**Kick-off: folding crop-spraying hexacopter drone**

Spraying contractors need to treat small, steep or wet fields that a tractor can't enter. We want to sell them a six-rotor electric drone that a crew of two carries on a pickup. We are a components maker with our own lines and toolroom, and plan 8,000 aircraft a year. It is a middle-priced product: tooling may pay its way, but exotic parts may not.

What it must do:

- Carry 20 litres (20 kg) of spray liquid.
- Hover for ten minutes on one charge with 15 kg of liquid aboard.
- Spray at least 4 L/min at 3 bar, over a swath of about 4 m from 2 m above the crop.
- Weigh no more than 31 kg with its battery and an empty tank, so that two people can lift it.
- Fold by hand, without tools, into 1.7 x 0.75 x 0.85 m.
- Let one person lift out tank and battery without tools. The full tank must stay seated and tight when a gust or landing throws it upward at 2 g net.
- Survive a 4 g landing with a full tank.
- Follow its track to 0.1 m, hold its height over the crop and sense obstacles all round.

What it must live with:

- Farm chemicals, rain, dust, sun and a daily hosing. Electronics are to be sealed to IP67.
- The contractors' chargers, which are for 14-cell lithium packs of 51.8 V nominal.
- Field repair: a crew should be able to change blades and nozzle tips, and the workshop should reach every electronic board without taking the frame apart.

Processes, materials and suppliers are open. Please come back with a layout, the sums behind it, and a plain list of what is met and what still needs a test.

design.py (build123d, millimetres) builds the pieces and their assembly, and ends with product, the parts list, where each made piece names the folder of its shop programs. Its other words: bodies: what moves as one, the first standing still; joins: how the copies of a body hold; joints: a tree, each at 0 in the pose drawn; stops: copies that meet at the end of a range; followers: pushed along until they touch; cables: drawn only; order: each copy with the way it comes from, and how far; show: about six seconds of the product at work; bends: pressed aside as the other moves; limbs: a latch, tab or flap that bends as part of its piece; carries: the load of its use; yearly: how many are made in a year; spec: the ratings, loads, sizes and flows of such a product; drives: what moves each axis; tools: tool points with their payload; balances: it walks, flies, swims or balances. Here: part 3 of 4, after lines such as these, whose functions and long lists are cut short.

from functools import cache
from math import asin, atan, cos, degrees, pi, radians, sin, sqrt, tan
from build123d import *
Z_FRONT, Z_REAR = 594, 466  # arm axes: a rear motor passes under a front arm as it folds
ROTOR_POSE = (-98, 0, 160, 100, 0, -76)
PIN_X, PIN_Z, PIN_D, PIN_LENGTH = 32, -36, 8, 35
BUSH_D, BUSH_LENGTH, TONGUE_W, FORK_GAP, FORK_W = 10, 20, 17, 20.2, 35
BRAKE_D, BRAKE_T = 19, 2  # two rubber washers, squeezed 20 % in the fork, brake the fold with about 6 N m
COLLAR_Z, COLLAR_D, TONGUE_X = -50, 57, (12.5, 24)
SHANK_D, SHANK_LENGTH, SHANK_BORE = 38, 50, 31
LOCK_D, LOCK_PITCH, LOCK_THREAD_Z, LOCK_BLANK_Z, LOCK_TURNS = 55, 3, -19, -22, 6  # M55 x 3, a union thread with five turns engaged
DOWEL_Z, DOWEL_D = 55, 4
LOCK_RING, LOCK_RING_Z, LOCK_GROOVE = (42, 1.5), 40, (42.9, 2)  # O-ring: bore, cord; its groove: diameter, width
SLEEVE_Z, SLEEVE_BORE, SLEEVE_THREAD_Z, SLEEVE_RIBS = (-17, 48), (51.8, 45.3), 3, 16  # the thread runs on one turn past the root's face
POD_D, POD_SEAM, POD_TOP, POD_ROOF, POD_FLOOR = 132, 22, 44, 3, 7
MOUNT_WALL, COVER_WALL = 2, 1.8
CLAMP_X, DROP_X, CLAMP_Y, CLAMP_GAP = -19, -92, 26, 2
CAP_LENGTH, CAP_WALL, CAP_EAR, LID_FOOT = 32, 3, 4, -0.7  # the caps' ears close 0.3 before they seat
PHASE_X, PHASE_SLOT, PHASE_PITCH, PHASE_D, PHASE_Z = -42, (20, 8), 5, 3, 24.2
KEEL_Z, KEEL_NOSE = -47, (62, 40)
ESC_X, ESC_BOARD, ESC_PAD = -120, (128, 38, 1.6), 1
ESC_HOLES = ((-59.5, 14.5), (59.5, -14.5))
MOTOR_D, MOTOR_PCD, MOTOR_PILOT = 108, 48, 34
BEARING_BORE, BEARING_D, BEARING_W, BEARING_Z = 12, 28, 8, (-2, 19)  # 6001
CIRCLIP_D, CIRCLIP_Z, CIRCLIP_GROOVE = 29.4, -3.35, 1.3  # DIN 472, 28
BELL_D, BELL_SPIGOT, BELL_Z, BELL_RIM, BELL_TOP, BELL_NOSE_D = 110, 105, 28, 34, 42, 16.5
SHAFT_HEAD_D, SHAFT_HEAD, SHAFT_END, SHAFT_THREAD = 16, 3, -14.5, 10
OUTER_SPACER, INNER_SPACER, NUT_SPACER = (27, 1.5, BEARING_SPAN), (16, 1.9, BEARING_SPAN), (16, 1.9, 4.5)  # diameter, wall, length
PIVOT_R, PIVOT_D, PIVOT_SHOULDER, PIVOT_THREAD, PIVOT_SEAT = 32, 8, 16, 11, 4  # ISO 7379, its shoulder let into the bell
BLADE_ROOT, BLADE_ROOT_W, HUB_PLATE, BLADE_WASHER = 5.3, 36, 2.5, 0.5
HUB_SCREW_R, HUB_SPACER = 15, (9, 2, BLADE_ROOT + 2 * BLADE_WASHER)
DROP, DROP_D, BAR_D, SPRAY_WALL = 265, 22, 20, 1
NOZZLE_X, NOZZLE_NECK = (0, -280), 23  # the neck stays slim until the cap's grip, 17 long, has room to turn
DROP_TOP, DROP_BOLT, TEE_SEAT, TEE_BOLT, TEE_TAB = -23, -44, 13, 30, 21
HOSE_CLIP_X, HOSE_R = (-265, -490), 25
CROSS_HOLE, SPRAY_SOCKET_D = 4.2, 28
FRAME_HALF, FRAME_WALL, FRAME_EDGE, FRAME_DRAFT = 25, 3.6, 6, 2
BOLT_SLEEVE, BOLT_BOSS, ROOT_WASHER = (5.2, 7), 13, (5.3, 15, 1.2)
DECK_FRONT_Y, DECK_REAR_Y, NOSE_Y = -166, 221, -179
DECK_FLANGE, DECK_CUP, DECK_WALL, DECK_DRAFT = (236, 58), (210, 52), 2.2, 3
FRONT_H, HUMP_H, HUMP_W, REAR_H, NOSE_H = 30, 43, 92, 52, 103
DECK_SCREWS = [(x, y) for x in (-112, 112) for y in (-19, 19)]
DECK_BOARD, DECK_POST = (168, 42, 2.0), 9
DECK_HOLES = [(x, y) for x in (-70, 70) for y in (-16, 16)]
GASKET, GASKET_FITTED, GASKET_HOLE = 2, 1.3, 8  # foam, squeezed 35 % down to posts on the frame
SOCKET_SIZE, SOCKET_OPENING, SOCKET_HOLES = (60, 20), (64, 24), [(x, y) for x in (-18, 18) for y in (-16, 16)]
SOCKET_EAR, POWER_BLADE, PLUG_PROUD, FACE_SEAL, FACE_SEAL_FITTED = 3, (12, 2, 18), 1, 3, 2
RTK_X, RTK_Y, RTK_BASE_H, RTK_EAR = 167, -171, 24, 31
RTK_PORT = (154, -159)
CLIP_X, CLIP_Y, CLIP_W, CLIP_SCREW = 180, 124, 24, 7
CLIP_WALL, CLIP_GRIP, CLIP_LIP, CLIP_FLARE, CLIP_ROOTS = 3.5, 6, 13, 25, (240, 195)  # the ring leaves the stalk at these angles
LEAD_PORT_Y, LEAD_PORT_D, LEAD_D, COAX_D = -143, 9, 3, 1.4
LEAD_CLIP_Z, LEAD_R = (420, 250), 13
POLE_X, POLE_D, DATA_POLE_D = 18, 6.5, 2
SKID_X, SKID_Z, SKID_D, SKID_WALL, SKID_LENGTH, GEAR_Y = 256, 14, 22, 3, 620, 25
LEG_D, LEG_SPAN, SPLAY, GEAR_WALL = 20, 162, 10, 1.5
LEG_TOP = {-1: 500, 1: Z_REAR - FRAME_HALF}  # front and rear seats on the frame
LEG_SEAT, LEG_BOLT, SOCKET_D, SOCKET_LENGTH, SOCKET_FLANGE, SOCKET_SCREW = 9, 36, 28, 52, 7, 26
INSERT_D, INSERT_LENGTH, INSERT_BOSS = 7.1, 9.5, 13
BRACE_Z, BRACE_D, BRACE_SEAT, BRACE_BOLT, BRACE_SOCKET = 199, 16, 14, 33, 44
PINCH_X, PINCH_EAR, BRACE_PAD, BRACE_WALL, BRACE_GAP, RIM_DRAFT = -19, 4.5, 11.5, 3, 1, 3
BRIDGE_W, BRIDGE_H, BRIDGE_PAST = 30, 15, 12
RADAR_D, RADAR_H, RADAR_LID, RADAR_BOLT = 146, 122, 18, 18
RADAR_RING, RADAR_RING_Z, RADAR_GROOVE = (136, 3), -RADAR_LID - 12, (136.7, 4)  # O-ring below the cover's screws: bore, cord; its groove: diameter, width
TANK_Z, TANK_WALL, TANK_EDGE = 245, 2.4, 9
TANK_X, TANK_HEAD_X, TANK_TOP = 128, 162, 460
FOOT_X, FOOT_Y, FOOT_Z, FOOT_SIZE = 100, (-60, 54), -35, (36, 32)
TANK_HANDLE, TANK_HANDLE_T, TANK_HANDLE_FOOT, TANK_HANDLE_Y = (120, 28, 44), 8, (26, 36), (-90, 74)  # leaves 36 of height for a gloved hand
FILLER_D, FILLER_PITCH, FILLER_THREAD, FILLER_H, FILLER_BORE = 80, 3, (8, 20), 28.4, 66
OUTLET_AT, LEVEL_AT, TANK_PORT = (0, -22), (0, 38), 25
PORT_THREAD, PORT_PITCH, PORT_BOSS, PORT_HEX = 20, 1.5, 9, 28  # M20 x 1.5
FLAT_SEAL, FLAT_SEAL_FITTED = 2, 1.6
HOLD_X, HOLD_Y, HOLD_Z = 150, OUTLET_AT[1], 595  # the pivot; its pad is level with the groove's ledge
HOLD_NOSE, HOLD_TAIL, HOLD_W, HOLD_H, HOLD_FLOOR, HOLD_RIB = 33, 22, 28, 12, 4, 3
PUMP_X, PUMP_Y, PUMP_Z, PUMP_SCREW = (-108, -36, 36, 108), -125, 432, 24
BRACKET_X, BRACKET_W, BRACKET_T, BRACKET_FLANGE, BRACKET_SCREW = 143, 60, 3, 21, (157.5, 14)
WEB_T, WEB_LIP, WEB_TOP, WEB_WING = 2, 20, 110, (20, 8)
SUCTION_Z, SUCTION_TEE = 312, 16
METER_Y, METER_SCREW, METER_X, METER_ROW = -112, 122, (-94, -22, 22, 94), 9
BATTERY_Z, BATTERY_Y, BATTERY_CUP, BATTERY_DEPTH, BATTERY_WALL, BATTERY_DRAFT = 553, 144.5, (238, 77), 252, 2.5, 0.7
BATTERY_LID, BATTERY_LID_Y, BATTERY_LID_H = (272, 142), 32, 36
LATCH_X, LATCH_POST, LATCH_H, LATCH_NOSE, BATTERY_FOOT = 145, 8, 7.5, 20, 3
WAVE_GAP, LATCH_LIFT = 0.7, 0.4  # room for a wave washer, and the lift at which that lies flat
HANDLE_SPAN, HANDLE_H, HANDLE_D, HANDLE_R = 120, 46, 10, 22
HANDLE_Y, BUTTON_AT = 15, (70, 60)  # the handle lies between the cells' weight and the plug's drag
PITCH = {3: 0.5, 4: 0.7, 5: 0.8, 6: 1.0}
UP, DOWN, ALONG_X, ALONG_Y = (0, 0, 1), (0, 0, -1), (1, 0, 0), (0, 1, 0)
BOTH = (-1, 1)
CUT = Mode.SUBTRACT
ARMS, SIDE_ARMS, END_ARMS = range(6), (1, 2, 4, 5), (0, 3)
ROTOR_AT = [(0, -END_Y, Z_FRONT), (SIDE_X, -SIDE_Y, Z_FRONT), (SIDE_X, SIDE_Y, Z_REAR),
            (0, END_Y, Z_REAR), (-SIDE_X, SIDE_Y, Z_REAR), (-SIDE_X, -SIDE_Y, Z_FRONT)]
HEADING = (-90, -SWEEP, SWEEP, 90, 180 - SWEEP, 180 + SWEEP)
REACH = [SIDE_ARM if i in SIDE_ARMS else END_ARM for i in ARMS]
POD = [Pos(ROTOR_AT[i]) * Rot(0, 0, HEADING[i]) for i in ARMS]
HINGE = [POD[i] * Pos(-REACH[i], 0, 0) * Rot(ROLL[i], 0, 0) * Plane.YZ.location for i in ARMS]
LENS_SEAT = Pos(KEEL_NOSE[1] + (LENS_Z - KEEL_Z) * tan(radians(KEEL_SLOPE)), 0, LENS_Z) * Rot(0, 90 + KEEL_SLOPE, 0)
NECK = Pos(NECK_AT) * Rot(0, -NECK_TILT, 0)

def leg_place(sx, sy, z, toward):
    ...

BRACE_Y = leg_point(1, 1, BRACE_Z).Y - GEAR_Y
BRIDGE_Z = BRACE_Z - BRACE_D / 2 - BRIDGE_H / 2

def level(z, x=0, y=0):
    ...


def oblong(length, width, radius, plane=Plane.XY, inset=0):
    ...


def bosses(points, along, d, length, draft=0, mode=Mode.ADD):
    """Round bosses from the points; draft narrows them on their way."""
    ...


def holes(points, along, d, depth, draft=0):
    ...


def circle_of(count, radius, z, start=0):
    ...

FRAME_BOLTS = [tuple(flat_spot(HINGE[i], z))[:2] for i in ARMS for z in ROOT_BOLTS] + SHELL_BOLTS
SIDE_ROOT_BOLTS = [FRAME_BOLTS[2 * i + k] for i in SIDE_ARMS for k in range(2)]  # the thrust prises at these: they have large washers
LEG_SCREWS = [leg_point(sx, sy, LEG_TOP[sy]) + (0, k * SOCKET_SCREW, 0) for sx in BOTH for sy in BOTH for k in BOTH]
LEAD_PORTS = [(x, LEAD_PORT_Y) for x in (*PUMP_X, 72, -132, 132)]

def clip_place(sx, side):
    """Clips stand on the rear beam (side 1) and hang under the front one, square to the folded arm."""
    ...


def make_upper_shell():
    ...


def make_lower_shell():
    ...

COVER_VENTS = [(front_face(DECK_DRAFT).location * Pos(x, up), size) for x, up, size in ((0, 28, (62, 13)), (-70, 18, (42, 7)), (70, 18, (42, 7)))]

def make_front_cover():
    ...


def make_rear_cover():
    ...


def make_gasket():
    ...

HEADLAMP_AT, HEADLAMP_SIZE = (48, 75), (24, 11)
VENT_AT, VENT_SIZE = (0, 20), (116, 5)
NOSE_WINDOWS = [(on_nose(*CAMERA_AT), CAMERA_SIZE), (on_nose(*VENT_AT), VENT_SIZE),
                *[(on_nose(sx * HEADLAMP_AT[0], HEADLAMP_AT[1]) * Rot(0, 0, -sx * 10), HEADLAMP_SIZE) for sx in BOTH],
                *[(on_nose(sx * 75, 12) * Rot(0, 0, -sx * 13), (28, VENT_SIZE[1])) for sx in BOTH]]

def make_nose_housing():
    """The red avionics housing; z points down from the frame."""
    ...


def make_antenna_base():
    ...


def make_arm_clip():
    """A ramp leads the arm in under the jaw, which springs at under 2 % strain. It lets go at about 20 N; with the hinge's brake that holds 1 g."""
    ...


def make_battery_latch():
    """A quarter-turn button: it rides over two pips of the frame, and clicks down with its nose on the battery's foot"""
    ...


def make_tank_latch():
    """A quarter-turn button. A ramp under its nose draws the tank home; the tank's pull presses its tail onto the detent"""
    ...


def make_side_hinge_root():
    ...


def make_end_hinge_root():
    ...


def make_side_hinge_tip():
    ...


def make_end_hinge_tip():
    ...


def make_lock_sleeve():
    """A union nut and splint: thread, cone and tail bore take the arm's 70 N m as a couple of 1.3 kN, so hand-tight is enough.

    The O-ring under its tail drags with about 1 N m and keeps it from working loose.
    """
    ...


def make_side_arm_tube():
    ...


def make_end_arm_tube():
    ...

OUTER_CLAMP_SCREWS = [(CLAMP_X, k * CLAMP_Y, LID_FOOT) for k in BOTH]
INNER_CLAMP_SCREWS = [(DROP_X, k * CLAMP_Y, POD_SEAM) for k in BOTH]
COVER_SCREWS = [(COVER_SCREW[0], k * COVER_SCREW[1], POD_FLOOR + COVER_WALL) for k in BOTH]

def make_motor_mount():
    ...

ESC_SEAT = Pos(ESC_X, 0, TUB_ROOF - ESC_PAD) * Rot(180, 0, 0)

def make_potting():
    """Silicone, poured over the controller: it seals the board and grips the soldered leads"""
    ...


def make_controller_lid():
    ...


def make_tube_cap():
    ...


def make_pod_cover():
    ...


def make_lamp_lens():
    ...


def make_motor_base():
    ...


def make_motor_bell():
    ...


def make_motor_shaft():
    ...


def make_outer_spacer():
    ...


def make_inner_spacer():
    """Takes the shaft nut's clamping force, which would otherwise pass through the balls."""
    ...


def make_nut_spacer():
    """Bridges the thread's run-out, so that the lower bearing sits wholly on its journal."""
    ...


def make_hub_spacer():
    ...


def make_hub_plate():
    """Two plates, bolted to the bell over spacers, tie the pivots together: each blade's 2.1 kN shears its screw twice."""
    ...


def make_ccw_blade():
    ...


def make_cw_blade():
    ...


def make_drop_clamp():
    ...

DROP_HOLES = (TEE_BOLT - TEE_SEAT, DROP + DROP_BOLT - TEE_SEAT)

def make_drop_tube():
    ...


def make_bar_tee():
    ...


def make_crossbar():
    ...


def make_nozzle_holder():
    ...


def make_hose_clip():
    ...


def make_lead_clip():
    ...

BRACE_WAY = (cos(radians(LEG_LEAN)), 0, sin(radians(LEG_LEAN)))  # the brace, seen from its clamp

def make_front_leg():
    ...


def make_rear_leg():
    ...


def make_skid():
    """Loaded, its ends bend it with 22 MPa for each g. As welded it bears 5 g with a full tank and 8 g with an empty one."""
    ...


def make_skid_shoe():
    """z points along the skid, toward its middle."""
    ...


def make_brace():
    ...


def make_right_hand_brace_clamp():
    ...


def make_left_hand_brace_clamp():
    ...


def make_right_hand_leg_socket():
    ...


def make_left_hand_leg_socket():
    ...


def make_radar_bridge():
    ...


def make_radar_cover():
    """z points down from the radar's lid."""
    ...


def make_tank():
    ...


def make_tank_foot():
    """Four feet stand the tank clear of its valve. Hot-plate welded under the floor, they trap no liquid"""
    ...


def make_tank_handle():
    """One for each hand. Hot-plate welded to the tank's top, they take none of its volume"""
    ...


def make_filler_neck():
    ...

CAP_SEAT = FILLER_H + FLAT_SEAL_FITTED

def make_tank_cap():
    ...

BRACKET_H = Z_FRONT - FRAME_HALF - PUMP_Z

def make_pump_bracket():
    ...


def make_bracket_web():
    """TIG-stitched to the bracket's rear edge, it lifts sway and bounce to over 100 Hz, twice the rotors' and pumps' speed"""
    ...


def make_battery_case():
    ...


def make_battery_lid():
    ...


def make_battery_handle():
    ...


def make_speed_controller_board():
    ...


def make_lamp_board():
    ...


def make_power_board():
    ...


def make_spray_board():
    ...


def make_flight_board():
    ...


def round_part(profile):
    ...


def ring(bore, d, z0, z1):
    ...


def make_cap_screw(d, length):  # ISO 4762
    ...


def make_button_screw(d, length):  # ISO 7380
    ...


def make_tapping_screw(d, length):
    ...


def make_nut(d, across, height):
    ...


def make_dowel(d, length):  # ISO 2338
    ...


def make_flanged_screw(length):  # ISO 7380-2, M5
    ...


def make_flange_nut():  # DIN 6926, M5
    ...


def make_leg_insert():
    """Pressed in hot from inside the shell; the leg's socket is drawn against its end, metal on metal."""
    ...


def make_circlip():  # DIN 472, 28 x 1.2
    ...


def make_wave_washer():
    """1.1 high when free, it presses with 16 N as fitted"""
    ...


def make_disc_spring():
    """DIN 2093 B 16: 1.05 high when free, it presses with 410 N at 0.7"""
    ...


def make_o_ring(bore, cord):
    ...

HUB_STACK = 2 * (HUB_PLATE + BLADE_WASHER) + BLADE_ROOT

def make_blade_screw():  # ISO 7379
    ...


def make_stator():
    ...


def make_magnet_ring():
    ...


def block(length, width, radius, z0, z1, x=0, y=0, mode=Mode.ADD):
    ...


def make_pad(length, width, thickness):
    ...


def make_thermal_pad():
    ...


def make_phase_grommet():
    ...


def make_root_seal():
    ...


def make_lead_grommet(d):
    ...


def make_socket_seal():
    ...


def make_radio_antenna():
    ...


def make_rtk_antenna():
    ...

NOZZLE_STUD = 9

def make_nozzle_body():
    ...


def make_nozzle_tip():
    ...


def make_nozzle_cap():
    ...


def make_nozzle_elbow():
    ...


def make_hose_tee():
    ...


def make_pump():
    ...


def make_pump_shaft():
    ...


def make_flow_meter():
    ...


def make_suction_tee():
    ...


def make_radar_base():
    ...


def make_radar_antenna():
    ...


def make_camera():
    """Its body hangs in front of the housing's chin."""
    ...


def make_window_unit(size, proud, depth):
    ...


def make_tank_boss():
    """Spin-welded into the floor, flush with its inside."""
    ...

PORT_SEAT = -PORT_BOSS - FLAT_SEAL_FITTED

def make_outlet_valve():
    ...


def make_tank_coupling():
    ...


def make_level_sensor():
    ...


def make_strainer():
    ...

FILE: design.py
def make_breather():
    return round_part([(1, -6), (3.6, -6), (4.7, -3.4), (4.15, -3), (4.15, 0), (9, 0), (8, 3), (1, 3)])


CELLS, CELL_PAD = (220, 64, 268), 21  # the lid squeezes the pad to 15
CELLS_Z = BATTERY_WALL - BATTERY_DEPTH
PLUG_FACE = -BATTERY_WALL - PLUG_PROUD
SOCKET_H = BATTERY_Z + PLUG_FACE - FACE_SEAL_FITTED - (Z_REAR + FRAME_HALF + DECK_POST + DECK_BOARD[2])
POLES = (-POLE_X, 0, POLE_X)  # minus, data, plus


def make_cell_pack():
    with BuildPart() as pack:
        block(CELLS[0], CELLS[1], 7, 0, CELLS[2])
        chamfer(pack.faces().sort_by(Axis.Z)[0].edges(), 2)
    return pack.part


def make_battery_socket():
    """The aircraft's half: dead blades on a flat top that holds no water. Four screws hold its ears to the frame's posts."""
    with BuildPart() as socket:
        block(*SOCKET_SIZE, 3, 0, SOCKET_H)
        for x in POLES:
            block(*POWER_BLADE[:2], 0.7, SOCKET_H, SOCKET_H + POWER_BLADE[2], x)
        chamfer(socket.edges().group_by(Axis.Z)[-1], 0.6)
        for k in BOTH:
            block(9, 40, 4, 0, SOCKET_EAR, k * POLE_X)
        holes([(x, y, 0) for x, y in SOCKET_HOLES], UP, 3.2, SOCKET_EAR)
    return socket.part


def blade_slots(z0, z1):
    for x in POLES:
        block(POWER_BLADE[0] + 1.4, POWER_BLADE[1] + 1.4, 0.4, z0, z1, x, mode=CUT)


def make_blade_seal():
    with BuildPart() as seal:
        block(*SOCKET_SIZE, 3, 0, FACE_SEAL)
        blade_slots(0, FACE_SEAL)
    return seal.part


def make_battery_plug():
    """The live half: sprung contacts lie 5 deep in slots that no finger enters, and float 0.7 each way."""
    with BuildPart() as plug:
        block(SOCKET_SIZE[0] + 6, SOCKET_SIZE[1] + 6, 3, 0, 17)
        block(*SOCKET_SIZE, 3, PLUG_FACE, 0)
        blade_slots(PLUG_FACE, 14)
        for x in POLES:
            extrude(oblong(POWER_BLADE[0] + 3, POWER_BLADE[1] + 3, 1.2, level(PLUG_FACE, x)), 1.5, taper=30, mode=CUT)
            bosses([(x - 5, k * (POWER_BLADE[1] / 2 + 2.97), 4) for k in BOTH], ALONG_X, 6, 10)  # contacts, pressed aside by the blade
    return plug.part


def make_power_button():
    return round_part([(0, -16), (6, -16), (6, 0), (7.5, 0), (7, 1.5), (4.5, 1.5), (4.5, 2.2), (0, 2.2)])


# ---------------------------------------------------------------- places
FLIP = Rot(180, 0, 0)


def aimed(point, direction):
    return Plane(point, z_dir=direction).location


def across(point, direction, length):
    """A pin or bolt through the point: its head lies half the length along the direction."""
    return aimed(Vector(point) + Vector(direction) * (length / 2), direction)


def beam_z(y):
    return Z_FRONT if y < 0 else Z_REAR


def on_frame(points, side, washers=True):
    """Seats of the frame's bolts on its upper (1) or lower (-1) face."""
    lift = [FRAME_HALF + ROOT_WASHER[2] * (washers and point in SIDE_ROOT_BOLTS) for point in points]
    return [Pos(x, y, beam_z(y) + side * z) * Rot(90 - 90 * side, 0, 0) for (x, y), z in zip(points, lift)]


MOTOR = [pod * Pos(0, 0, POD_TOP) for pod in POD]
ROTOR = [Pos(ROTOR_AT[i]) * Pos(0, 0, POD_TOP) * Rot(0, 0, ROTOR_POSE[i]) for i in ARMS]
PIVOT = [[rotor * Rot(0, 0, turn) * Pos(PIVOT_R, 0, BELL_TOP + HUB_STACK / 2) for turn in (0, 180)] for rotor in ROTOR]
ESC = [pod * ESC_SEAT for pod in POD]
HOSE_SIDE = {1: -1, 2: -1, 4: 1, 5: 1}  # the nose's side of each arm; the hoses run there on the front arms, and under the rear ones
HOSE_DIP = {1: 25, 2: 90, 4: 90, 5: 25}  # degrees below level
BAR = {i: POD[i] * Pos(DROP_X, 0, -DROP) for i in SIDE_ARMS}
TEE = {i: BAR[i] * Rot(0, 0, 90 - 90 * HOSE_SIDE[i]) for i in SIDE_ARMS}
NOZZLE = {i: [POD[i] * Pos(x, 0, -DROP) * Rot(0, 0, turn) for x, turn in zip(NOZZLE_X, (0, 180))] for i in SIDE_ARMS}
NOZZLES = [place for i in SIDE_ARMS for place in NOZZLE[i]]
HOSE_CLIP = {i: [POD[i] * Pos(x, 0, 0) * Rot(-90 + HOSE_SIDE[i] * (90 - HOSE_DIP[i]), 0, 0) * Plane.YZ.location for x in HOSE_CLIP_X] for i in SIDE_ARMS}
RADIO_ARMS = (1, 5)
CORNERS = [(sx, sy) for sx in BOTH for sy in BOTH]
BRACE_CLAMP = [leg_place(sx, sy, BRACE_Z, (-sx, 0, 0)) for sx, sy in CORNERS]
LEG_SOCKET = [leg_place(sx, sy, LEG_TOP[sy], (0, sy, 0)) for sx, sy in CORNERS]
FRONT_DECK = Pos(0, DECK_FRONT_Y, Z_FRONT + FRAME_HALF)
REAR_DECK = Pos(0, DECK_REAR_Y, Z_REAR + FRAME_HALF)
NOSE_DECK = Pos(0, NOSE_Y, Z_FRONT - FRAME_HALF) * Rot(0, 180, 0)
DECK = (FRONT_DECK, REAR_DECK, NOSE_DECK)
ON_GASKET = Pos(0, 0, GASKET_FITTED)
ON_POSTS, ON_BOARD = Pos(0, 0, DECK_POST), Pos(0, 0, DECK_POST + DECK_BOARD[2])
NOSE = NOSE_DECK * ON_GASKET
RTK = [Pos(sx * RTK_X, RTK_Y, Z_FRONT + FRAME_HALF) for sx in BOTH]
CLIP = [clip_place(sx, side) for sx, side in CORNERS]
BRIDGE = Pos(0, GEAR_Y, BRIDGE_Z)
RADAR = BRIDGE * Pos(0, 0, -BRIDGE_H / 2)
RADOME = RADAR * Pos(0, 0, -RADAR_LID) * FLIP
RADOME_SCREWS = [RADOME * aimed(p, (p[0], p[1], 0)) for p in circle_of(4, RADAR_D / 2 - 0.1, 6, 45)]
COUPLING = Pos(*OUTLET_AT, BRIDGE_Z + BRIDGE_H / 2)
BRACKET = Pos(0, PUMP_Y, PUMP_Z)
PUMP = [BRACKET * Pos(x, 0, 0) for x in PUMP_X]
METER = Pos(0, METER_Y, Z_FRONT - FRAME_HALF)
SUCTION_TEES = [Pos(0, PUMP_Y, SUCTION_Z) * FLIP, *[Pos(x, PUMP_Y, SUCTION_Z) for x in PUMP_X[1:3]]]
TANK = Pos(0, 0, TANK_Z)
FILLER = TANK * NECK
BATTERY = Pos(0, BATTERY_Y, BATTERY_Z)
PLUG = Pos(0, DECK_REAR_Y, BATTERY_Z)
BUTTON = BATTERY * Pos(*BUTTON_AT, BATTERY_LID_H)
LATCH = [Pos(sx * LATCH_X, BATTERY_Y, Z_REAR + FRAME_HALF) * Rot(0, 0, 90 - 90 * sx) for sx in BOTH]

TANK_LATCH = [Pos(sx * HOLD_X, HOLD_Y, HOLD_Z) * Rot(0, 0, 90 - 90 * sx) for sx in BOTH]
ON_LATCH = [place * Pos(0, 0, z) for places, z in ((LATCH, LATCH_H), (TANK_LATCH, HOLD_FLOOR)) for place in places]
LEAD_CLIP = {sx: [leg_place(sx, -1, z, (-sx, 0.6, 0)) for z in LEAD_CLIP_Z] for sx in BOTH}


def copies(piece, places, within=(Location(),)):
    return [place * inner * piece for place in places for inner in within]


def at(points, turn=Location()):
    return [Pos(point) * turn for point in points]


if __name__ == "__main__":
    side_hinges, end_hinges = [HINGE[i] for i in SIDE_ARMS], [HINGE[i] for i in END_ARMS]
    pivots = [place for pair in PIVOT for place in pair]
    shell_screw = make_tapping_screw(4.2, 13)
    assembly = Compound(children=[
        Pos(0, 0, Z_REAR) * make_lower_shell(),  # Lower shell-1
        Pos(0, 0, Z_REAR) * make_upper_shell(),  # Upper shell-1
        *copies(ring(*BOLT_SLEEVE, -FRAME_HALF, FRAME_HALF), at((x, y, beam_z(y)) for x, y in FRAME_BOLTS)),  # Bolt sleeve
        *copies(ring(*ROOT_WASHER[:2], 0, ROOT_WASHER[2]), [place for side in (1, -1) for place in on_frame(SIDE_ROOT_BOLTS, side, False)]),  # Root washer
        *copies(make_flanged_screw(60), on_frame(FRAME_BOLTS, 1)),  # Frame bolt
        *copies(make_flange_nut(), on_frame(FRAME_BOLTS, -1)),  # Frame nut
        *copies(make_gasket(), DECK),  # Gasket
        FRONT_DECK * ON_GASKET * make_front_cover(),  # Front cover-1
        FRONT_DECK * ON_GASKET * COVER_VENTS[0][0] * make_window_unit(COVER_VENTS[0][1], 0.6, 2),  # Hump vent-1
        *copies(make_window_unit(COVER_VENTS[1][1], 0.6, 2), [FRONT_DECK * ON_GASKET * place for place, size in COVER_VENTS[1:]]),  # Cover vent
        REAR_DECK * ON_GASKET * make_rear_cover(),  # Rear cover-1
        NOSE * make_nose_housing(),  # Nose housing-1
        *copies(shell_screw, DECK, at((x, y, GASKET_FITTED + DECK_WALL + 0.4) for x, y in DECK_SCREWS)),  # Cover screw
        FRONT_DECK * ON_POSTS * make_spray_board(),  # Spray board-1
        REAR_DECK * ON_POSTS * make_power_board(),  # Power board-1
        NOSE_DECK * ON_POSTS * make_flight_board(),  # Flight board-1
        *copies(make_tapping_screw(2.9, 9.5), [deck * ON_BOARD for deck in DECK], at(DECK_HOLES)),  # Board screw
        REAR_DECK * ON_BOARD * make_battery_socket(),  # Battery socket-1
        REAR_DECK * ON_BOARD * Pos(0, 0, SOCKET_H) * make_blade_seal(),  # Blade seal-1
        *copies(make_tapping_screw(2.9, 13), [REAR_DECK * ON_BOARD], at((x, y, SOCKET_EAR) for x, y in SOCKET_HOLES)),  # Socket screw
        REAR_DECK * ON_GASKET * Pos(0, 0, REAR_H) * make_socket_seal(),  # Socket seal-1
        *copies(make_lead_grommet(LEAD_D), at(((x, y, Z_FRONT - FRAME_HALF) for x, y in LEAD_PORTS), FLIP)),  # Lead grommet
        *copies(make_lead_grommet(COAX_D), at((sx * RTK_PORT[0], RTK_PORT[1], Z_FRONT + FRAME_HALF) for sx in BOTH)),  # Aerial grommet
        *copies(make_battery_latch(), LATCH),  # Battery latch
        *copies(make_tank_latch(), TANK_LATCH),  # Tank latch
        *copies(make_wave_washer(), ON_LATCH),  # Latch wave washer
        *copies(ring(4.3, 12, 0, 1), ON_LATCH, [Pos(0, 0, WAVE_GAP)]),  # Latch washer
        *copies(shell_screw, ON_LATCH, [Pos(0, 0, WAVE_GAP + 1)]),  # Latch screw
        NOSE * NOSE_WINDOWS[0][0] * make_camera(),  # Camera-1
        NOSE * NOSE_WINDOWS[1][0] * make_window_unit(VENT_SIZE, 0.6, 2),  # Centre vent-1
        *copies(make_window_unit(HEADLAMP_SIZE, 2, 12), [NOSE * place for place, size in NOSE_WINDOWS[2:4]]),  # Headlamp
        *copies(make_window_unit(NOSE_WINDOWS[4][1], 0.6, 2), [NOSE * place for place, size in NOSE_WINDOWS[4:]]),  # Side vent
        *copies(make_antenna_base(), RTK),  # Antenna base
        *copies(make_rtk_antenna(), RTK, [Pos(0, 0, RTK_BASE_H)]),  # RTK antenna
        *copies(make_nut(8, 13, 4), RTK, [Pos(0, 0, RTK_BASE_H - DECK_WALL) * FLIP]),  # RTK antenna nut
        *copies(shell_screw, RTK, at((0, k * RTK_EAR, 2.6) for k in BOTH)),  # Antenna base screw
        *copies(make_arm_clip(), CLIP),  # Arm clip
        *copies(shell_screw, CLIP, at((0, k * CLIP_SCREW, CLIP_WALL - 0.05) for k in BOTH)),  # Clip screw

        *copies(make_side_hinge_root(), side_hinges),  # Side hinge root
        *copies(make_end_hinge_root(), end_hinges),  # End hinge root
        *copies(make_side_hinge_tip(), side_hinges),  # Side hinge tip
        *copies(make_end_hinge_tip(), end_hinges),  # End hinge tip
        *copies(make_dowel(PIN_D, PIN_LENGTH), HINGE, [across((PIN_X, 0, PIN_Z), ALONG_Y, -PIN_LENGTH)]),  # Hinge pin
        *copies(ring(PIN_D + 0.05, BUSH_D, -BUSH_LENGTH / 2, BUSH_LENGTH / 2), HINGE, [aimed((PIN_X, 0, PIN_Z), ALONG_Y)]),  # Hinge bush
        *copies(ring(BUSH_D + 0.5, BRAKE_D, 0, BRAKE_T), HINGE, [across((PIN_X, 0, PIN_Z), (0, k, 0), TONGUE_W) for k in BOTH]),  # Hinge friction washer
        *copies(make_o_ring(*LOCK_RING), HINGE, [Pos(0, 0, LOCK_RING_Z)]),  # Sleeve O-ring
        *copies(make_dowel(DOWEL_D, 45), HINGE, [across((0, 0, DOWEL_Z), ALONG_Y, -45)]),  # Tube pin
        *copies(make_lock_sleeve(), HINGE),  # Lock sleeve
        *copies(make_root_seal(), [POD[i] * Pos(COLLAR_Z - SHANK_LENGTH - REACH[i], 0, 0) for i in ARMS]),  # Root seal
        *copies(make_side_arm_tube(), [POD[i] for i in SIDE_ARMS]),  # Side arm tube
        *copies(make_end_arm_tube(), [POD[i] for i in END_ARMS]),  # End arm tube

        *copies(make_motor_mount(), POD),  # Motor mount
        *copies(make_thermal_pad(), ESC, [Pos(0, 0, -ESC_PAD)]),  # Thermal pad
        *copies(make_phase_grommet(), MOTOR, [Pos(PHASE_X, 0, -POD_ROOF)]),  # Phase grommet
        *copies(make_speed_controller_board(), ESC),  # Speed controller board
        *copies(make_button_screw(3, 6), ESC, at((x, y, ESC_BOARD[2]) for x, y in ESC_HOLES)),  # Controller screw
        *copies(make_potting(), POD),  # Potting
        *copies(make_controller_lid(), POD),  # Controller lid
        *copies(make_tube_cap(), [pod * Pos(CLAMP_X, 0, 0) for pod in POD] + [POD[i] * Pos(DROP_X, 0, 0) for i in END_ARMS]),  # Tube cap
        *copies(make_cap_screw(4, 12), POD, at(((x, y, -1 - CAP_EAR) for x, y, z in OUTER_CLAMP_SCREWS), FLIP)),  # Outer clamp screw
        *copies(make_cap_screw(4, 35), POD, at(((x, y, -1 - CAP_EAR) for x, y, z in INNER_CLAMP_SCREWS), FLIP)),  # Inner clamp screw
        *copies(make_pod_cover(), POD),  # Pod cover
        *copies(make_button_screw(3, 8), POD, at(((x, y, POD_FLOOR) for x, y, z in COVER_SCREWS), FLIP)),  # Pod screw
        *copies(make_lamp_lens(), POD, [LENS_SEAT]),  # Lamp lens
        *copies(make_lamp_board(), POD, [LENS_SEAT * Pos(0, 0, -2.8)]),  # Lamp board
        *copies(make_radio_antenna(), [POD[i] * Pos(0, 0, KEEL_Z) for i in RADIO_ARMS]),  # Radio antenna
        *copies(make_nut(6, 10, 3), [POD[i] * Pos(0, 0, KEEL_Z + COVER_WALL) for i in RADIO_ARMS]),  # Radio antenna nut

        *copies(make_motor_base(), MOTOR),  # Motor base
        *copies(make_cap_screw(4, 12), MOTOR, at(circle_of(4, MOTOR_PCD / 2, -POD_ROOF), FLIP)),  # Motor screw with thread lock
        *copies(make_stator(), MOTOR),  # Motor stator
        *copies(ring(17.2, BEARING_D, 0, BEARING_W), MOTOR, at((0, 0, z) for z in BEARING_Z)),  # Bearing outer ring
        *copies(ring(BEARING_BORE, 17.1, 0, BEARING_W), ROTOR, at((0, 0, z) for z in BEARING_Z)),  # Bearing inner ring
        *copies(make_outer_spacer(), MOTOR, [Pos(0, 0, BEARING_Z[0] + BEARING_W)]),  # Outer spacer
        *copies(make_inner_spacer(), ROTOR, [Pos(0, 0, BEARING_Z[0] + BEARING_W)]),  # Inner spacer
        *copies(make_circlip(), MOTOR, [Pos(0, 0, CIRCLIP_Z + 0.05)]),  # Circlip
        *copies(make_magnet_ring(), ROTOR),  # Motor rotor
        *copies(make_motor_bell(), ROTOR),  # Motor bell
        *copies(make_motor_shaft(), ROTOR),  # Motor shaft
        *copies(make_nut_spacer(), ROTOR, [Pos(0, 0, BEARING_Z[0]) * FLIP]),  # Nut spacer
        *copies(make_nut(SHAFT_THREAD, 16, 5), ROTOR, [Pos(0, 0, BEARING_Z[0] - NUT_SPACER[2]) * FLIP]),  # Shaft nut with thread lock
        *copies(make_hub_plate(), ROTOR, at([(0, 0, BELL_TOP), (0, 0, BELL_TOP + HUB_STACK - HUB_PLATE)])),  # Hub plate
        *copies(make_hub_spacer(), ROTOR, at(circle_of(2, HUB_SCREW_R, BELL_TOP + HUB_PLATE, 90))),  # Hub spacer
        *copies(make_cap_screw(4, 20), ROTOR, at(circle_of(2, HUB_SCREW_R, BELL_TOP + HUB_STACK, 90))),  # Hub screw with thread lock
        *copies(ring(PIVOT_D + 0.2, 24, 0, BLADE_WASHER), pivots, at([(0, 0, -BLADE_ROOT / 2 - BLADE_WASHER), (0, 0, BLADE_ROOT / 2)])),  # Friction washer
        *copies(make_ccw_blade(), [place for pair in PIVOT[0::2] for place in pair]),  # CCW propeller blade
        *copies(make_cw_blade(), [place for pair in PIVOT[1::2] for place in pair]),  # CW propeller blade
        *copies(make_disc_spring(), pivots, [Pos(0, 0, HUB_STACK / 2)]),  # Pivot disc spring
        *copies(make_blade_screw(), pivots, [Pos(0, 0, PIVOT_SHOULDER - PIVOT_SEAT - HUB_STACK / 2)]),  # Pivot screw

        *copies(make_drop_clamp(), [POD[i] * Pos(DROP_X, 0, 0) for i in SIDE_ARMS]),  # Drop clamp
        *copies(make_drop_tube(), BAR.values(), [Pos(0, 0, TEE_SEAT)]),  # Drop tube
        *copies(make_bar_tee(), TEE.values()),  # Bar tee
        *copies(make_cap_screw(4, 35), BAR.values(), [across((0, 0, TEE_SEAT + z), ALONG_X, SPRAY_SOCKET_D) for z in DROP_HOLES]),  # Drop bolt
        *copies(make_nut(4, 7, 5), BAR.values(), [across((0, 0, TEE_SEAT + z), (-1, 0, 0), SPRAY_SOCKET_D) for z in DROP_HOLES]),  # Drop nut
        *copies(make_crossbar(), BAR.values()),  # Crossbar
        *copies(make_hose_tee(), TEE.values(), [Pos(0, TEE_TAB, 0)]),  # Hose tee
        *copies(make_nut(6, 10, 3), TEE.values(), [Pos(0, TEE_TAB, 0) * FLIP]),  # Hose tee nut
        *copies(make_nozzle_holder(), NOZZLES),  # Nozzle holder
        *copies(make_nozzle_body(), NOZZLES),  # Nozzle body
        *copies(ring(4.5, 9.4, NOZZLE_STUD, NOZZLE_STUD + FLAT_SEAL), NOZZLES),  # Nozzle seal
        *copies(make_nozzle_elbow(), NOZZLES),  # Nozzle elbow
        *copies(make_nozzle_tip(), NOZZLES),  # Nozzle tip
        *copies(make_nozzle_cap(), NOZZLES),  # Nozzle cap
        *copies(make_hose_clip(), [place for i in SIDE_ARMS for place in HOSE_CLIP[i]]),  # Hose clip

        *copies(make_skid(), at((sx * SKID_X, GEAR_Y, SKID_Z) for sx in BOTH)),  # Skid
        *copies(make_skid_shoe(), [Plane((sx * SKID_X, GEAR_Y + sy * SKID_LENGTH / 2, SKID_Z), (sy, 0, 0), (0, -sy, 0)).location for sx, sy in CORNERS]),  # Skid shoe
        *copies(make_front_leg(), [leg_place(sx, -1, SKID_Z, (0, -1, 0)) for sx in BOTH]),  # Front leg
        *copies(make_rear_leg(), [leg_place(sx, 1, SKID_Z, ALONG_Y) for sx in BOTH]),  # Rear leg
        *copies(make_right_hand_leg_socket(), [LEG_SOCKET[0], LEG_SOCKET[3]]),  # Right hand leg socket
        *copies(make_left_hand_leg_socket(), LEG_SOCKET[1:3]),  # Left hand leg socket
        *copies(make_cap_screw(4, 35), LEG_SOCKET, [across((0, 0, -LEG_BOLT), ALONG_Y, SOCKET_D)]),  # Leg bolt
        *copies(make_nut(4, 7, 5), LEG_SOCKET, [across((0, 0, -LEG_BOLT), (0, -1, 0), SOCKET_D)]),  # Leg nut
        *copies(make_lead_clip(), LEAD_CLIP[-1] + LEAD_CLIP[1]),  # Lead clip
        *copies(make_leg_insert(), at(LEG_SCREWS)),  # Leg insert
        *copies(make_cap_screw(5, 16), at((point - (0, 0, SOCKET_FLANGE) for point in LEG_SCREWS), FLIP)),  # Leg screw
        *copies(make_brace(), [Pos(0, GEAR_Y + sy * BRACE_Y, BRACE_Z) * Rot(0, 0, 90 - 90 * sy) for sy in BOTH]),  # Brace
        *copies(make_right_hand_brace_clamp(), BRACE_CLAMP),  # Right hand brace clamp
        *copies(make_left_hand_brace_clamp(), BRACE_CLAMP),  # Left hand brace clamp
        *copies(make_cap_screw(4, 16), BRACE_CLAMP, [across((PINCH_X, 0, 0), ALONG_Y, 2 * PINCH_EAR)]),  # Pinch screw
        *copies(make_nut(4, 7, 5), BRACE_CLAMP, [across((PINCH_X, 0, 0), (0, -1, 0), 2 * PINCH_EAR)]),  # Pinch nut
        *copies(make_cap_screw(4, 30), BRACE_CLAMP, [across(Vector(BRACE_WAY) * BRACE_BOLT, ALONG_Y, 2 * BRACE_PAD)]),  # Brace screw
        *copies(make_nut(4, 7, 5), BRACE_CLAMP, [across(Vector(BRACE_WAY) * BRACE_BOLT, (0, -1, 0), 2 * BRACE_PAD)]),  # Brace nut
        BRIDGE * make_radar_bridge(),  # Radar bridge-1
        *copies(make_cap_screw(4, 25), [BRIDGE], at(((0, sy * BRACE_Y, BRIDGE_H / 2 - GEAR_WALL) for sy in BOTH), FLIP)),  # Bridge bolt
        *copies(make_nut(4, 7, 5), at((0, GEAR_Y + sy * BRACE_Y, BRACE_Z + BRACE_D / 2) for sy in BOTH)),  # Bridge nut
        RADAR * make_radar_base(),  # Radar base-1
        RADAR * make_radar_antenna(),  # Radar antenna-1
        RADAR * Pos(0, 0, RADAR_RING_Z) * make_o_ring(*RADAR_RING),  # Radar O-ring-1
        RADOME * make_radar_cover(),  # Radar cover-1
        *copies(make_button_screw(3, 8), RADOME_SCREWS),  # Radar cover screw
        *copies(make_cap_screw(4, 12), [RADAR], at((0, k * RADAR_BOLT, GEAR_WALL) for k in BOTH)),  # Radar bolt
        COUPLING * make_tank_coupling(),  # Tank coupling-1
        COUPLING * Pos(0, 0, -GEAR_WALL) * FLIP * make_cap_screw(4, 12),  # Coupling bolt-1

        BRACKET * make_pump_bracket(),  # Pump bracket-1
        BRACKET * Pos(0, BRACKET_W / 2 + WEB_T, 0) * Plane.XZ.location * make_bracket_web(),  # Bracket web-1
        *copies(shell_screw, [BRACKET], at(((sx * BRACKET_SCREW[0], k * BRACKET_SCREW[1], BRACKET_H - BRACKET_T) for sx, k in CORNERS), FLIP)),  # Bracket screw
        *copies(make_pump(), PUMP),  # Pump
        *copies(make_pump_shaft(), PUMP),  # Pump shaft
        *copies(make_button_screw(3, 8), PUMP, at((k * PUMP_SCREW, 0, BRACKET_T) for k in BOTH)),  # Pump screw
        *copies(make_suction_tee(), SUCTION_TEES),  # Suction tee
        METER * make_flow_meter(),  # Flow meter-1
        *copies(shell_screw, [METER], at(((k * METER_SCREW, 0, -3) for k in BOTH), FLIP)),  # Meter screw

        TANK * make_tank(),  # Tank-1
        FILLER * make_filler_neck(),  # Filler neck-1
        FILLER * make_strainer(),  # Strainer-1
        FILLER * make_tank_cap(),  # Tank cap-1
        FILLER * ring(64, 78, CAP_SEAT - FLAT_SEAL, CAP_SEAT),  # Cap seal-1
        FILLER * Pos(0, 0, CAP_SEAT + 3) * make_breather(),  # Breather-1
        *copies(make_tank_foot(), [TANK * Pos(sx * FOOT_X, y, 0) * Rot(0, 0, 90 - 90 * sx) for sx in BOTH for y in FOOT_Y]),  # Tank foot
        *copies(make_tank_handle(), [TANK], at((0, y, TANK_TOP) for y in TANK_HANDLE_Y)),  # Tank handle
        *copies(make_tank_boss(), [TANK], at((OUTLET_AT, LEVEL_AT))),  # Tank boss
        *copies(ring(PORT_THREAD, PORT_HEX - 1, PORT_SEAT, PORT_SEAT + FLAT_SEAL), [TANK], at((OUTLET_AT, LEVEL_AT))),  # Port seal
        TANK * Pos(OUTLET_AT) * make_outlet_valve(),  # Outlet valve-1
        TANK * Pos(LEVEL_AT) * make_level_sensor(),  # Level sensor-1

        BATTERY * make_battery_case(),  # Battery case-1
        BATTERY * make_battery_lid(),  # Battery lid-1
        BATTERY * Pos(0, 0, CELLS_Z) * make_cell_pack(),  # Cell pack-1
        BATTERY * Pos(0, -8, BATTERY_LID_H - BATTERY_WALL - CELL_PAD) * make_pad(96, 36, CELL_PAD),  # Cell pad-1
        PLUG * make_battery_plug(),  # Battery plug-1
        BUTTON * make_power_button(),  # Power button-1
        BUTTON * Pos(0, 0, -BATTERY_WALL) * FLIP * make_nut(12, 18, 6),  # Button nut-1
        BATTERY * Pos(0, HANDLE_Y, BATTERY_LID_H) * make_battery_handle(),  # Battery handle-1
        *copies(make_flanged_screw(12), [BATTERY], at(((k * HANDLE_SPAN / 2, HANDLE_Y, BATTERY_LID_H - BATTERY_WALL) for k in BOTH), FLIP)),  # Handle screw
    ])


# ---------------------------------------------------------------- pieces
def made(name, material, finish, **more):
    return {name: {"folder": name.lower().replace(" ", "_"), "material": material, "finish": finish, **more}}


def unit(name, what, finish, grams, **more):
    return {name: {"bought": what, "finish": finish, "grams": grams, **more}}


def thread(male, d, pitch, start, end):
    return {"male": male, "d": d, "pitch": pitch, "from": start, "to": end}


NYLON, CASTING, TUBING = "PA6-GF30", "aluminium A380", "aluminium 6061-T6"
GREY, BLACK, PAINT, ANODISED = "#3a3a3e plastic", "#1e1e20 plastic", "#2c2c30 paint", "black anodised"
MOTOR_NAME = "frameless brushless outrunner motor 100 x 15, 75 rpm/V, 51.8 V, 2400 W peak, sensorless"
PUMP_NAME = "diaphragm pump with brushless motor 52 V 25 W and driver, 1.5 L/min, 5 bar, FKM"
RADAR_NAME = "24 GHz scanning radar 12 V 6 W with direct-drive motor and encoder"
WAVE_NAME = "light wave spring washer 8.4 x 15 x 0.3, free height 1.1, 40 N/mm"
NOZZLE_NAME = "flat fan spray nozzle 110-015 with anti-drip valve and quarter-turn cap"
STANDARD = {
    "ISO10511 M4": ["Pinch nut", "Brace nut", "Bridge nut", "Drop nut", "Leg nut"], "ISO4035 M12x0.75": ["Button nut"],
    "TAPPING 4.2x13": ["Cover screw", "Antenna base screw", "Bracket screw", "Meter screw", "Clip screw", "Latch screw"],
    "TAPPING 2.9x9.5": ["Board screw"], "TAPPING 2.9x13": ["Socket screw"],
    "ISO4035 M8": ["RTK antenna nut"], "ISO4035 M6": ["Radio antenna nut", "Hose tee nut"], "ISO4035 M10x1": ["Shaft nut with thread lock"],
    "ISO2338 8x35": ["Hinge pin"], "ISO2338 4x45": ["Tube pin"], "ISO7380 M3x6": ["Controller screw"],
    "ISO7380 M3x8": ["Pod screw", "Radar cover screw", "Pump screw"], "ISO4762 M4x20": ["Hub screw with thread lock"], "ISO4762 M5x16": ["Leg screw"],
    "ISO4762 M4x12": ["Motor screw with thread lock", "Outer clamp screw", "Coupling bolt", "Radar bolt"], "ISO4762 M4x16": ["Pinch screw"],
    "ISO4762 M4x30": ["Brace screw"], "ISO4762 M4x35": ["Inner clamp screw", "Drop bolt", "Leg bolt"], "ISO4762 M4x25": ["Bridge bolt"],
}
LOCK_MALE = [thread(True, LOCK_D, LOCK_PITCH, (0, 0, 0), (0, 0, LOCK_THREAD_Z))]
PORT_MALE = [thread(True, PORT_THREAD, PORT_PITCH, (0, 0, PORT_SEAT), (0, 0, 1))]
A2 = {"material": "stainless steel 304"}
PIECES = {
    **made("Lower shell", NYLON, GREY), **made("Upper shell", NYLON, GREY), **made("Gasket", "foam", "black foam"),
    **made("Front cover", "ASA", GREY), **made("Rear cover", "ASA", BLACK), **made("Nose housing", "ASA", "#e8391c plastic"),
    **made("Antenna base", "ASA", GREY), **made("Arm clip", "PA6", BLACK), **made("Lead clip", "TPU", BLACK), **made("Battery latch", NYLON, BLACK),
    **made("Spray board", "FR4", "green"), **made("Power board", "FR4", "green"), **made("Flight board", "FR4", "green"),
    **made("Speed controller board", "FR4", "green"), **made("Lamp board", "FR4", "green"),
    **made("Side hinge root", CASTING, PAINT, threads=LOCK_MALE), **made("End hinge root", CASTING, PAINT, threads=LOCK_MALE),
    **made("Side hinge tip", CASTING, PAINT), **made("End hinge tip", CASTING, PAINT),
    **made("Lock sleeve", NYLON, BLACK, threads=[thread(False, LOCK_D, LOCK_PITCH, (0, 0, SLEEVE_Z[0]), (0, 0, SLEEVE_THREAD_Z))]),
    **made("Side arm tube", "aluminium 7075-T6", ANODISED), **made("End arm tube", "aluminium 7075-T6", ANODISED),
    **made("Motor mount", CASTING, PAINT), **made("Controller lid", NYLON, BLACK), **made("Tube cap", "aluminium 6063-T6", ANODISED),
    **made("Pod cover", "ASA", "#2c2c30 plastic"), **made("Lamp lens", "PC", "#ff4630 plastic"),
    **made("Motor base", CASTING, PAINT), **made("Motor bell", CASTING, PAINT),
    **made("Outer spacer", TUBING, "aluminium"), **made("Inner spacer", TUBING, "aluminium"),
    **made("Nut spacer", TUBING, "aluminium"), **made("Hub spacer", TUBING, "aluminium"),
    **made("Motor shaft", "stainless steel 304", "stainless steel"), **made("Hub plate", "aluminium 5052-H32", ANODISED),
    **made("CCW propeller blade", NYLON, BLACK), **made("CW propeller blade", NYLON, BLACK),

    **made("Drop clamp", NYLON, BLACK), **made("Drop tube", TUBING, ANODISED), **made("Bar tee", NYLON, BLACK),
    **made("Crossbar", TUBING, ANODISED), **made("Nozzle holder", NYLON, BLACK), **made("Hose clip", "TPU", BLACK),
    **made("Skid", TUBING, PAINT), **made("Front leg", TUBING, PAINT), **made("Rear leg", TUBING, PAINT), **made("Brace", TUBING, ANODISED),
    **made("Skid shoe", "rubber EPDM", "black rubber"), **made("Right hand brace clamp", NYLON, BLACK), **made("Left hand brace clamp", NYLON, BLACK),
    **made("Right hand leg socket", CASTING, PAINT), **made("Left hand leg socket", CASTING, PAINT),
    **made("Radar bridge", "aluminium 6063-T6", ANODISED), **made("Radar cover", "ASA", "#77777a plastic"),
    **made("Pump bracket", "aluminium 5052-H32", ANODISED), **made("Bracket web", "aluminium 5052-H32", ANODISED),
    **made("Tank", "HDPE", "#eadfb4 plastic"), **made("Tank foot", "HDPE", "#eadfb4 plastic"), **made("Tank handle", "HDPE", "#eadfb4 plastic"), **made("Tank latch", NYLON, BLACK),
    **made("Filler neck", "HDPE", "#eadfb4 plastic", threads=[thread(True, FILLER_D, FILLER_PITCH, (0, 0, FILLER_THREAD[0]), (0, 0, FILLER_THREAD[1]))]),
    **made("Tank cap", "PP", BLACK, threads=[thread(False, FILLER_D, FILLER_PITCH, (0, 0, FILLER_THREAD[0]), (0, 0, FILLER_THREAD[1] + 3))]),
    **made("Battery case", "PC-ABS V0", GREY), **made("Battery lid", "PC-ABS V0", GREY), **made("Battery handle", "aluminium 6063-T6", ANODISED),
    **{name: {"bought": size, "material": "stainless steel 304", "finish": "stainless steel"} for size, names in STANDARD.items() for name in names},
    **{name: {"bought": f"flanged button head screw ISO 7380-2 M5 x {length}", "finish": "stainless steel", **A2, "threads": [thread(True, 5, PITCH[5], (0, 0, 0), (0, 0, -length))]}
       for name, length in (("Frame bolt", 60), ("Handle screw", 12))},
    **unit("Frame nut", "nylon-insert flange nut DIN 6926 M5", "stainless steel", 2, **A2, threads=[thread(False, 5, PITCH[5], (0, 0, 0), (0, 0, 5.2))]),
    **unit("Latch washer", "large washer ISO 7093 M4", "stainless steel", 0.8, **A2), **unit("Root washer", "large washer ISO 7093 M5", "stainless steel", 1.5, **A2),
    **unit("Bolt sleeve", "compression limiter sleeve 5.2 x 7 x 50", "stainless steel", 6.8, **A2),
    **unit("Leg insert", "knurled and flanged heat-set insert M5 x 9.5", "brass", 1.9, material="brass C360", threads=[thread(False, 5, PITCH[5], (0, 0, 0), (0, 0, INSERT_LENGTH + 1))]),
    **unit("Circlip", "internal circlip DIN 472 28 x 1.2", "stainless steel", 1.8, material="stainless spring steel 301", flexible=True),
    **unit("Pivot disc spring", "disc spring DIN 2093 B 16 x 8.2 x 0.6, free height 1.05, 1200 N/mm", "stainless steel", 0.7, material="stainless spring steel 301", flexible=True),
    **unit("Latch wave washer", WAVE_NAME, "stainless steel", 0.3, material="stainless spring steel 301", flexible=True),
    **unit("Root seal", "slit four-way cable seal 32 mm with membranes, EPDM", "black rubber", 4, material="rubber EPDM"),
    **unit("Lead grommet", "slit grommet 9 mm for 3 mm cable, EPDM", "black rubber", 0.5, material="rubber EPDM"),
    **unit("Aerial grommet", "slit grommet 9 mm for 1.4 mm cable, EPDM", "black rubber", 0.5, material="rubber EPDM"),
    **unit("Socket seal", "panel seal 60 x 20 of the blade socket, EPDM", "black rubber", 2, material="rubber EPDM"),
    **unit("Blade seal", "self-adhesive face seal 60 x 20 x 3 of the blade socket, closed-cell foam", "black foam", 1, material="foam"),
    **unit("Potting", "two-part silicone potting compound, UL 94 V-0", "grey rubber", 33, material="silicone"),
    **unit("Hinge friction washer", "rubber washer 10.5 x 19 x 2, EPDM 70 Shore A", "black rubber", 0.5, material="rubber EPDM"),
    "Sleeve O-ring": {"bought": "ORING 42x1.5", "material": "rubber EPDM"},
    "Bearing outer ring": {"bought": "BEARING 6001"}, "Bearing inner ring": {"bought": "BEARING 6001"},
    **unit("Motor stator", MOTOR_NAME, "copper", 300), **unit("Motor rotor", MOTOR_NAME, PAINT, 140),
    **unit("Hinge bush", "plain bronze bearing bush 8 x 10 x 20", "bronze", 5, material="phosphor bronze"),
    **unit("Friction washer", "PTFE washer 8.2 x 24 x 0.5", "white plastic", 0.4, material="PTFE"),
    **unit("Pivot screw", "shoulder screw ISO 7379 8 x 16, M6, thread lock", "stainless steel", 13, material="stainless steel 304",
           threads=[thread(True, 6, 1, (0, 0, -PIVOT_SHOULDER), (0, 0, -PIVOT_SHOULDER - PIVOT_THREAD))]),
    **unit("Thermal pad", "self-adhesive thermal pad 108 x 36 x 1, 3 W/mK", "grey rubber", 9, material="silicone"),
    **unit("Phase grommet", "three-way cable grommet 20 x 8, EPDM", "black rubber", 1, material="rubber EPDM"),
    **unit("Radio antenna", "2.4 GHz rod antenna with M6 stud", BLACK, 12, threads=[thread(True, 6, 1, (0, 0, 0), (0, 0, 8))]),
    **unit("RTK antenna", "helical GNSS RTK antenna with M8 stud", GREY, 25, threads=[thread(True, 8, 1.25, (0, 0, 0), (0, 0, -9))]),
    **unit("Camera", "sealed FPV camera 12 V 1 W", BLACK, 40), **unit("Headlamp", "sealed LED spotlight 12 V 1.5 W", "#30302c plastic", 10),
    **unit("Centre vent", "ePTFE membrane vent strip 116 x 5, IP67", "#7a1c10 plastic", 2), **unit("Side vent", "ePTFE membrane vent strip 28 x 5, IP67", "#7a1c10 plastic", 0.5),
    **unit("Hump vent", "ePTFE membrane vent strip 62 x 13, IP67", BLACK, 2.5), **unit("Cover vent", "ePTFE membrane vent strip 42 x 7, IP67", BLACK, 1),
    **unit("Nozzle body", NOZZLE_NAME, BLACK, 8, material="acetal (POM)", threads=[thread(True, 10, 1, (0, 0, 1.5), (0, 0, 9))]),
    **unit("Nozzle tip", NOZZLE_NAME, "#2f6b3a plastic", 1, material="acetal (POM)"), **unit("Nozzle cap", NOZZLE_NAME, "#9a4a30 plastic", 3, material="PA6"),
    **unit("Nozzle elbow", "push-in elbow for 6 mm hose with bleed screw, M10 x 1 female", BLACK, 6, material="acetal (POM)", threads=[thread(False, 10, 1, (0, 0, 1.5), (0, 0, 9.5))]),
    **unit("Nozzle seal", "flat seal FKM 4.5 x 9.4 x 2", "black rubber", 0.2, material="rubber FKM"),
    **unit("Suction tee", "push-in tee for 12 mm hose", "#d8bd72 plastic", 6, material="PP"),
    **unit("Hose tee", "push-in reducing tee 6-8-6 with M6 stud", BLACK, 6, material="acetal (POM)", threads=[thread(True, 6, 1, (0, 0, 0), (0, 0, -5))]),
    **unit("Pump", PUMP_NAME, BLACK, 200, threads=[thread(False, 3, 0.5, (k * PUMP_SCREW, 0, 0), (k * PUMP_SCREW, 0, -8)) for k in BOTH]),
    **unit("Pump shaft", PUMP_NAME, "steel", 30),
    **unit("Flow meter", "four-channel electromagnetic flow meter 12 V 2 W", BLACK, 220),
    **unit("Radar base", RADAR_NAME, "#77777a plastic", 330, threads=[thread(False, 4, 0.7, (0, k * RADAR_BOLT, 0), (0, k * RADAR_BOLT, -12)) for k in BOTH] + [
        thread(False, 3, 0.5, a, b) for a, b in zip(circle_of(4, RADAR_D / 2 - 2.4, -RADAR_LID - 6, 45), circle_of(4, RADAR_D / 2 - 9.5, -RADAR_LID - 6, 45))]),
    **unit("Radar antenna", RADAR_NAME, "green plastic", 170),
    "Radar O-ring": {"bought": "ORING 136x3", "material": "rubber EPDM"},
    **unit("Tank coupling", "blind-mate dry-break coupling socket with FKM seal and two signal contacts, 12 mm hose", BLACK, 20, material="PP",
           threads=[thread(False, 4, 0.7, (0, 0, 0), (0, 0, 11.5))]),
    **unit("Tank boss", "spin-weld tank boss M20 x 1.5", "#eadfb4 plastic", 5, material="HDPE", threads=[thread(False, PORT_THREAD, PORT_PITCH, (0, 0, -PORT_BOSS), (0, 0, TANK_WALL))]),
    **unit("Port seal", "flat seal FKM 20 x 27 x 2", "black rubber", 1, material="rubber FKM"),
    **unit("Outlet valve", "dry-break tank outlet with filter and two signal contacts, M20 x 1.5", BLACK, 14, material="PP", threads=PORT_MALE),
    **unit("Level sensor", "float level sensor, M20 x 1.5", BLACK, 18, material="PP", threads=PORT_MALE),
    **unit("Strainer", "basket strainer 66 mm, stainless mesh", BLACK, 18, material="PP"),
    **unit("Cap seal", "flat seal FKM 64 x 78 x 2", "black rubber", 5, material="rubber FKM"), **unit("Breather", "push-in duckbill breather 8 mm", "black rubber", 1, material="rubber FKM"),
    **unit("Cell pack", "lithium polymer battery 14S 51.8 V 18 Ah with protection board, charge gauge, fuse and thermistor", "silver plastic", 5450),
    **unit("Cell pad", "self-adhesive foam pad 96 x 36 x 21", "black foam", 4, material="foam"),
    **unit("Battery plug", "touch-proof female blade connector 60 V 300 A peak with data contact", BLACK, 55),
    **unit("Battery socket", "male blade connector 60 V 300 A peak with data contact, board mount with screw ears", BLACK, 90),
    **unit("Power button", "sealed push button switch 12 mm", "stainless steel", 8, threads=[thread(True, 12, 0.75, (0, 0, 0), (0, 0, -12))]),
}


# ---------------------------------------------------------------- bodies, joins and joints
def one(name, k=0):
    return f"{name}-{k + 1}"


def some(name, count, k=0):
    """The k-th set of count copies."""
    return [one(name, k * count + n) for n in range(count)]


def of_arm(what, i):
    return one(f"Side {what}", SIDE_ARMS.index(i)) if i in SIDE_ARMS else one(f"End {what}", END_ARMS.index(i))


def blades(i):
    return some(("CCW", "CW")[i % 2] + " propeller blade", 2, i // 2)


def inner_cap(i):
    return one("Drop clamp", SIDE_ARMS.index(i)) if i in SIDE_ARMS else one("Tube cap", 6 + END_ARMS.index(i))


def sets(counts, k):
    return [copy for name, count in counts.items() for copy in some(name, count, k)]


ARM_SET = {"Hinge bush": 1, "Tube pin": 1, "Motor mount": 1, "Thermal pad": 1, "Speed controller board": 1, "Controller screw": 2, "Controller lid": 1,
           "Tube cap": 1, "Outer clamp screw": 2, "Inner clamp screw": 2, "Pod cover": 1, "Pod screw": 2, "Lamp lens": 1, "Lamp board": 1,
           "Motor base": 1, "Motor screw with thread lock": 4, "Motor stator": 1, "Bearing outer ring": 2, "Outer spacer": 1, "Circlip": 1,
           "Phase grommet": 1, "Potting": 1, "Hinge friction washer": 2, "Sleeve O-ring": 1}
SPRAY_SET = {"Drop tube": 1, "Bar tee": 1, "Drop bolt": 2, "Drop nut": 2, "Crossbar": 1, "Hose tee": 1, "Nozzle holder": 2, "Nozzle body": 2, "Nozzle elbow": 2,
             "Nozzle seal": 2, "Nozzle tip": 2, "Nozzle cap": 2, "Hose clip": 2, "Hose tee nut": 1}
RADIO_SET = {"Radio antenna": 1, "Radio antenna nut": 1}
ROTOR_SET = {"Motor rotor": 1, "Motor bell": 1, "Motor shaft": 1, "Shaft nut with thread lock": 1, "Bearing inner ring": 2, "Inner spacer": 1,
             "Nut spacer": 1, "Hub plate": 2, "Hub spacer": 2, "Hub screw with thread lock": 2, "Friction washer": 4, "Pivot disc spring": 2, "Pivot screw": 2}
UNLOCKED = 360 * LOCK_TURNS
STOW_BEARING = (180, 180, -108, 180, 108, 180)  # where the folded blades point, from the arm's own direction


def stowed(i):
    """Rotor i turned and its blades folded together, ready for the arm to fold."""
    turn = (HEADING[i] + STOW_BEARING[i] - 90 - ROTOR_POSE[i] + 180) % 360 - 180
    return {f"rotor {i + 1}": turn, f"blade {i + 1}a": 90, f"blade {i + 1}b": -90}


def unlocked(i):
    return {f"lock {i + 1}": UNLOCKED}


BODIES = {"frame": ["Lower shell-1"], "radar antenna": ["Radar antenna-1"], "cap": ["Tank cap-1", "Cap seal-1", "Breather-1"],
          "tank": ["Tank-1", "Filler neck-1", "Strainer-1", "Outlet valve-1", "Level sensor-1", *some("Tank boss", 2), *some("Port seal", 2), *some("Tank foot", 4), *some("Tank handle", 2)],
          "battery": ["Battery case-1", "Battery lid-1", "Cell pack-1", "Cell pad-1", "Battery plug-1", "Power button-1", "Button nut-1",
                      "Battery handle-1", *some("Handle screw", 2)]}
JOINS = [["Upper shell-1", "Lower shell-1", "glue"], ["Socket seal-1", "Rear cover-1", "press"],
         *[[copy, "Lower shell-1", "press"] for copy in some("Lead grommet", len(LEAD_PORTS))], *[[copy, "Upper shell-1", "press"] for copy in some("Aerial grommet", 2)],
         *[[one("Lead clip", k), one("Front leg", k // 2), "press"] for k in range(4)],
         *[[copy, "Lower shell-1", "press"] for copy in some("Leg insert", 8)], *[[copy, "Front cover-1", "glue"] for copy in ("Hump vent-1", *some("Cover vent", 2))],
         ["Battery socket-1", "Power board-1", "solder"], ["Blade seal-1", "Battery socket-1", "glue"],
         *[[copy, "Tank-1", "weld"] for copy in ("Filler neck-1", *some("Tank boss", 2), *some("Tank foot", 4), *some("Tank handle", 2))], ["Bracket web-1", "Pump bracket-1", "weld"],
         ["Strainer-1", "Filler neck-1", "rests"], ["Cap seal-1", "Tank cap-1", "press"], ["Breather-1", "Tank cap-1", "press"],
         ["Battery lid-1", "Battery case-1", "weld"], ["Battery plug-1", "Battery case-1", "glue"],
         ["Cell pack-1", "Battery case-1", "glue"], ["Cell pad-1", "Cell pack-1", "glue"],
         *[[copy, "Nose housing-1", "glue"] for copy in ("Camera-1", "Centre vent-1", *some("Headlamp", 2), *some("Side vent", 2))],
         *[[one(name, k), one("Skid", k), "weld"] for name in ("Front leg", "Rear leg") for k in range(2)],
         *[[one("Skid shoe", k), one("Skid", k // 2), "press"] for k in range(4)]]
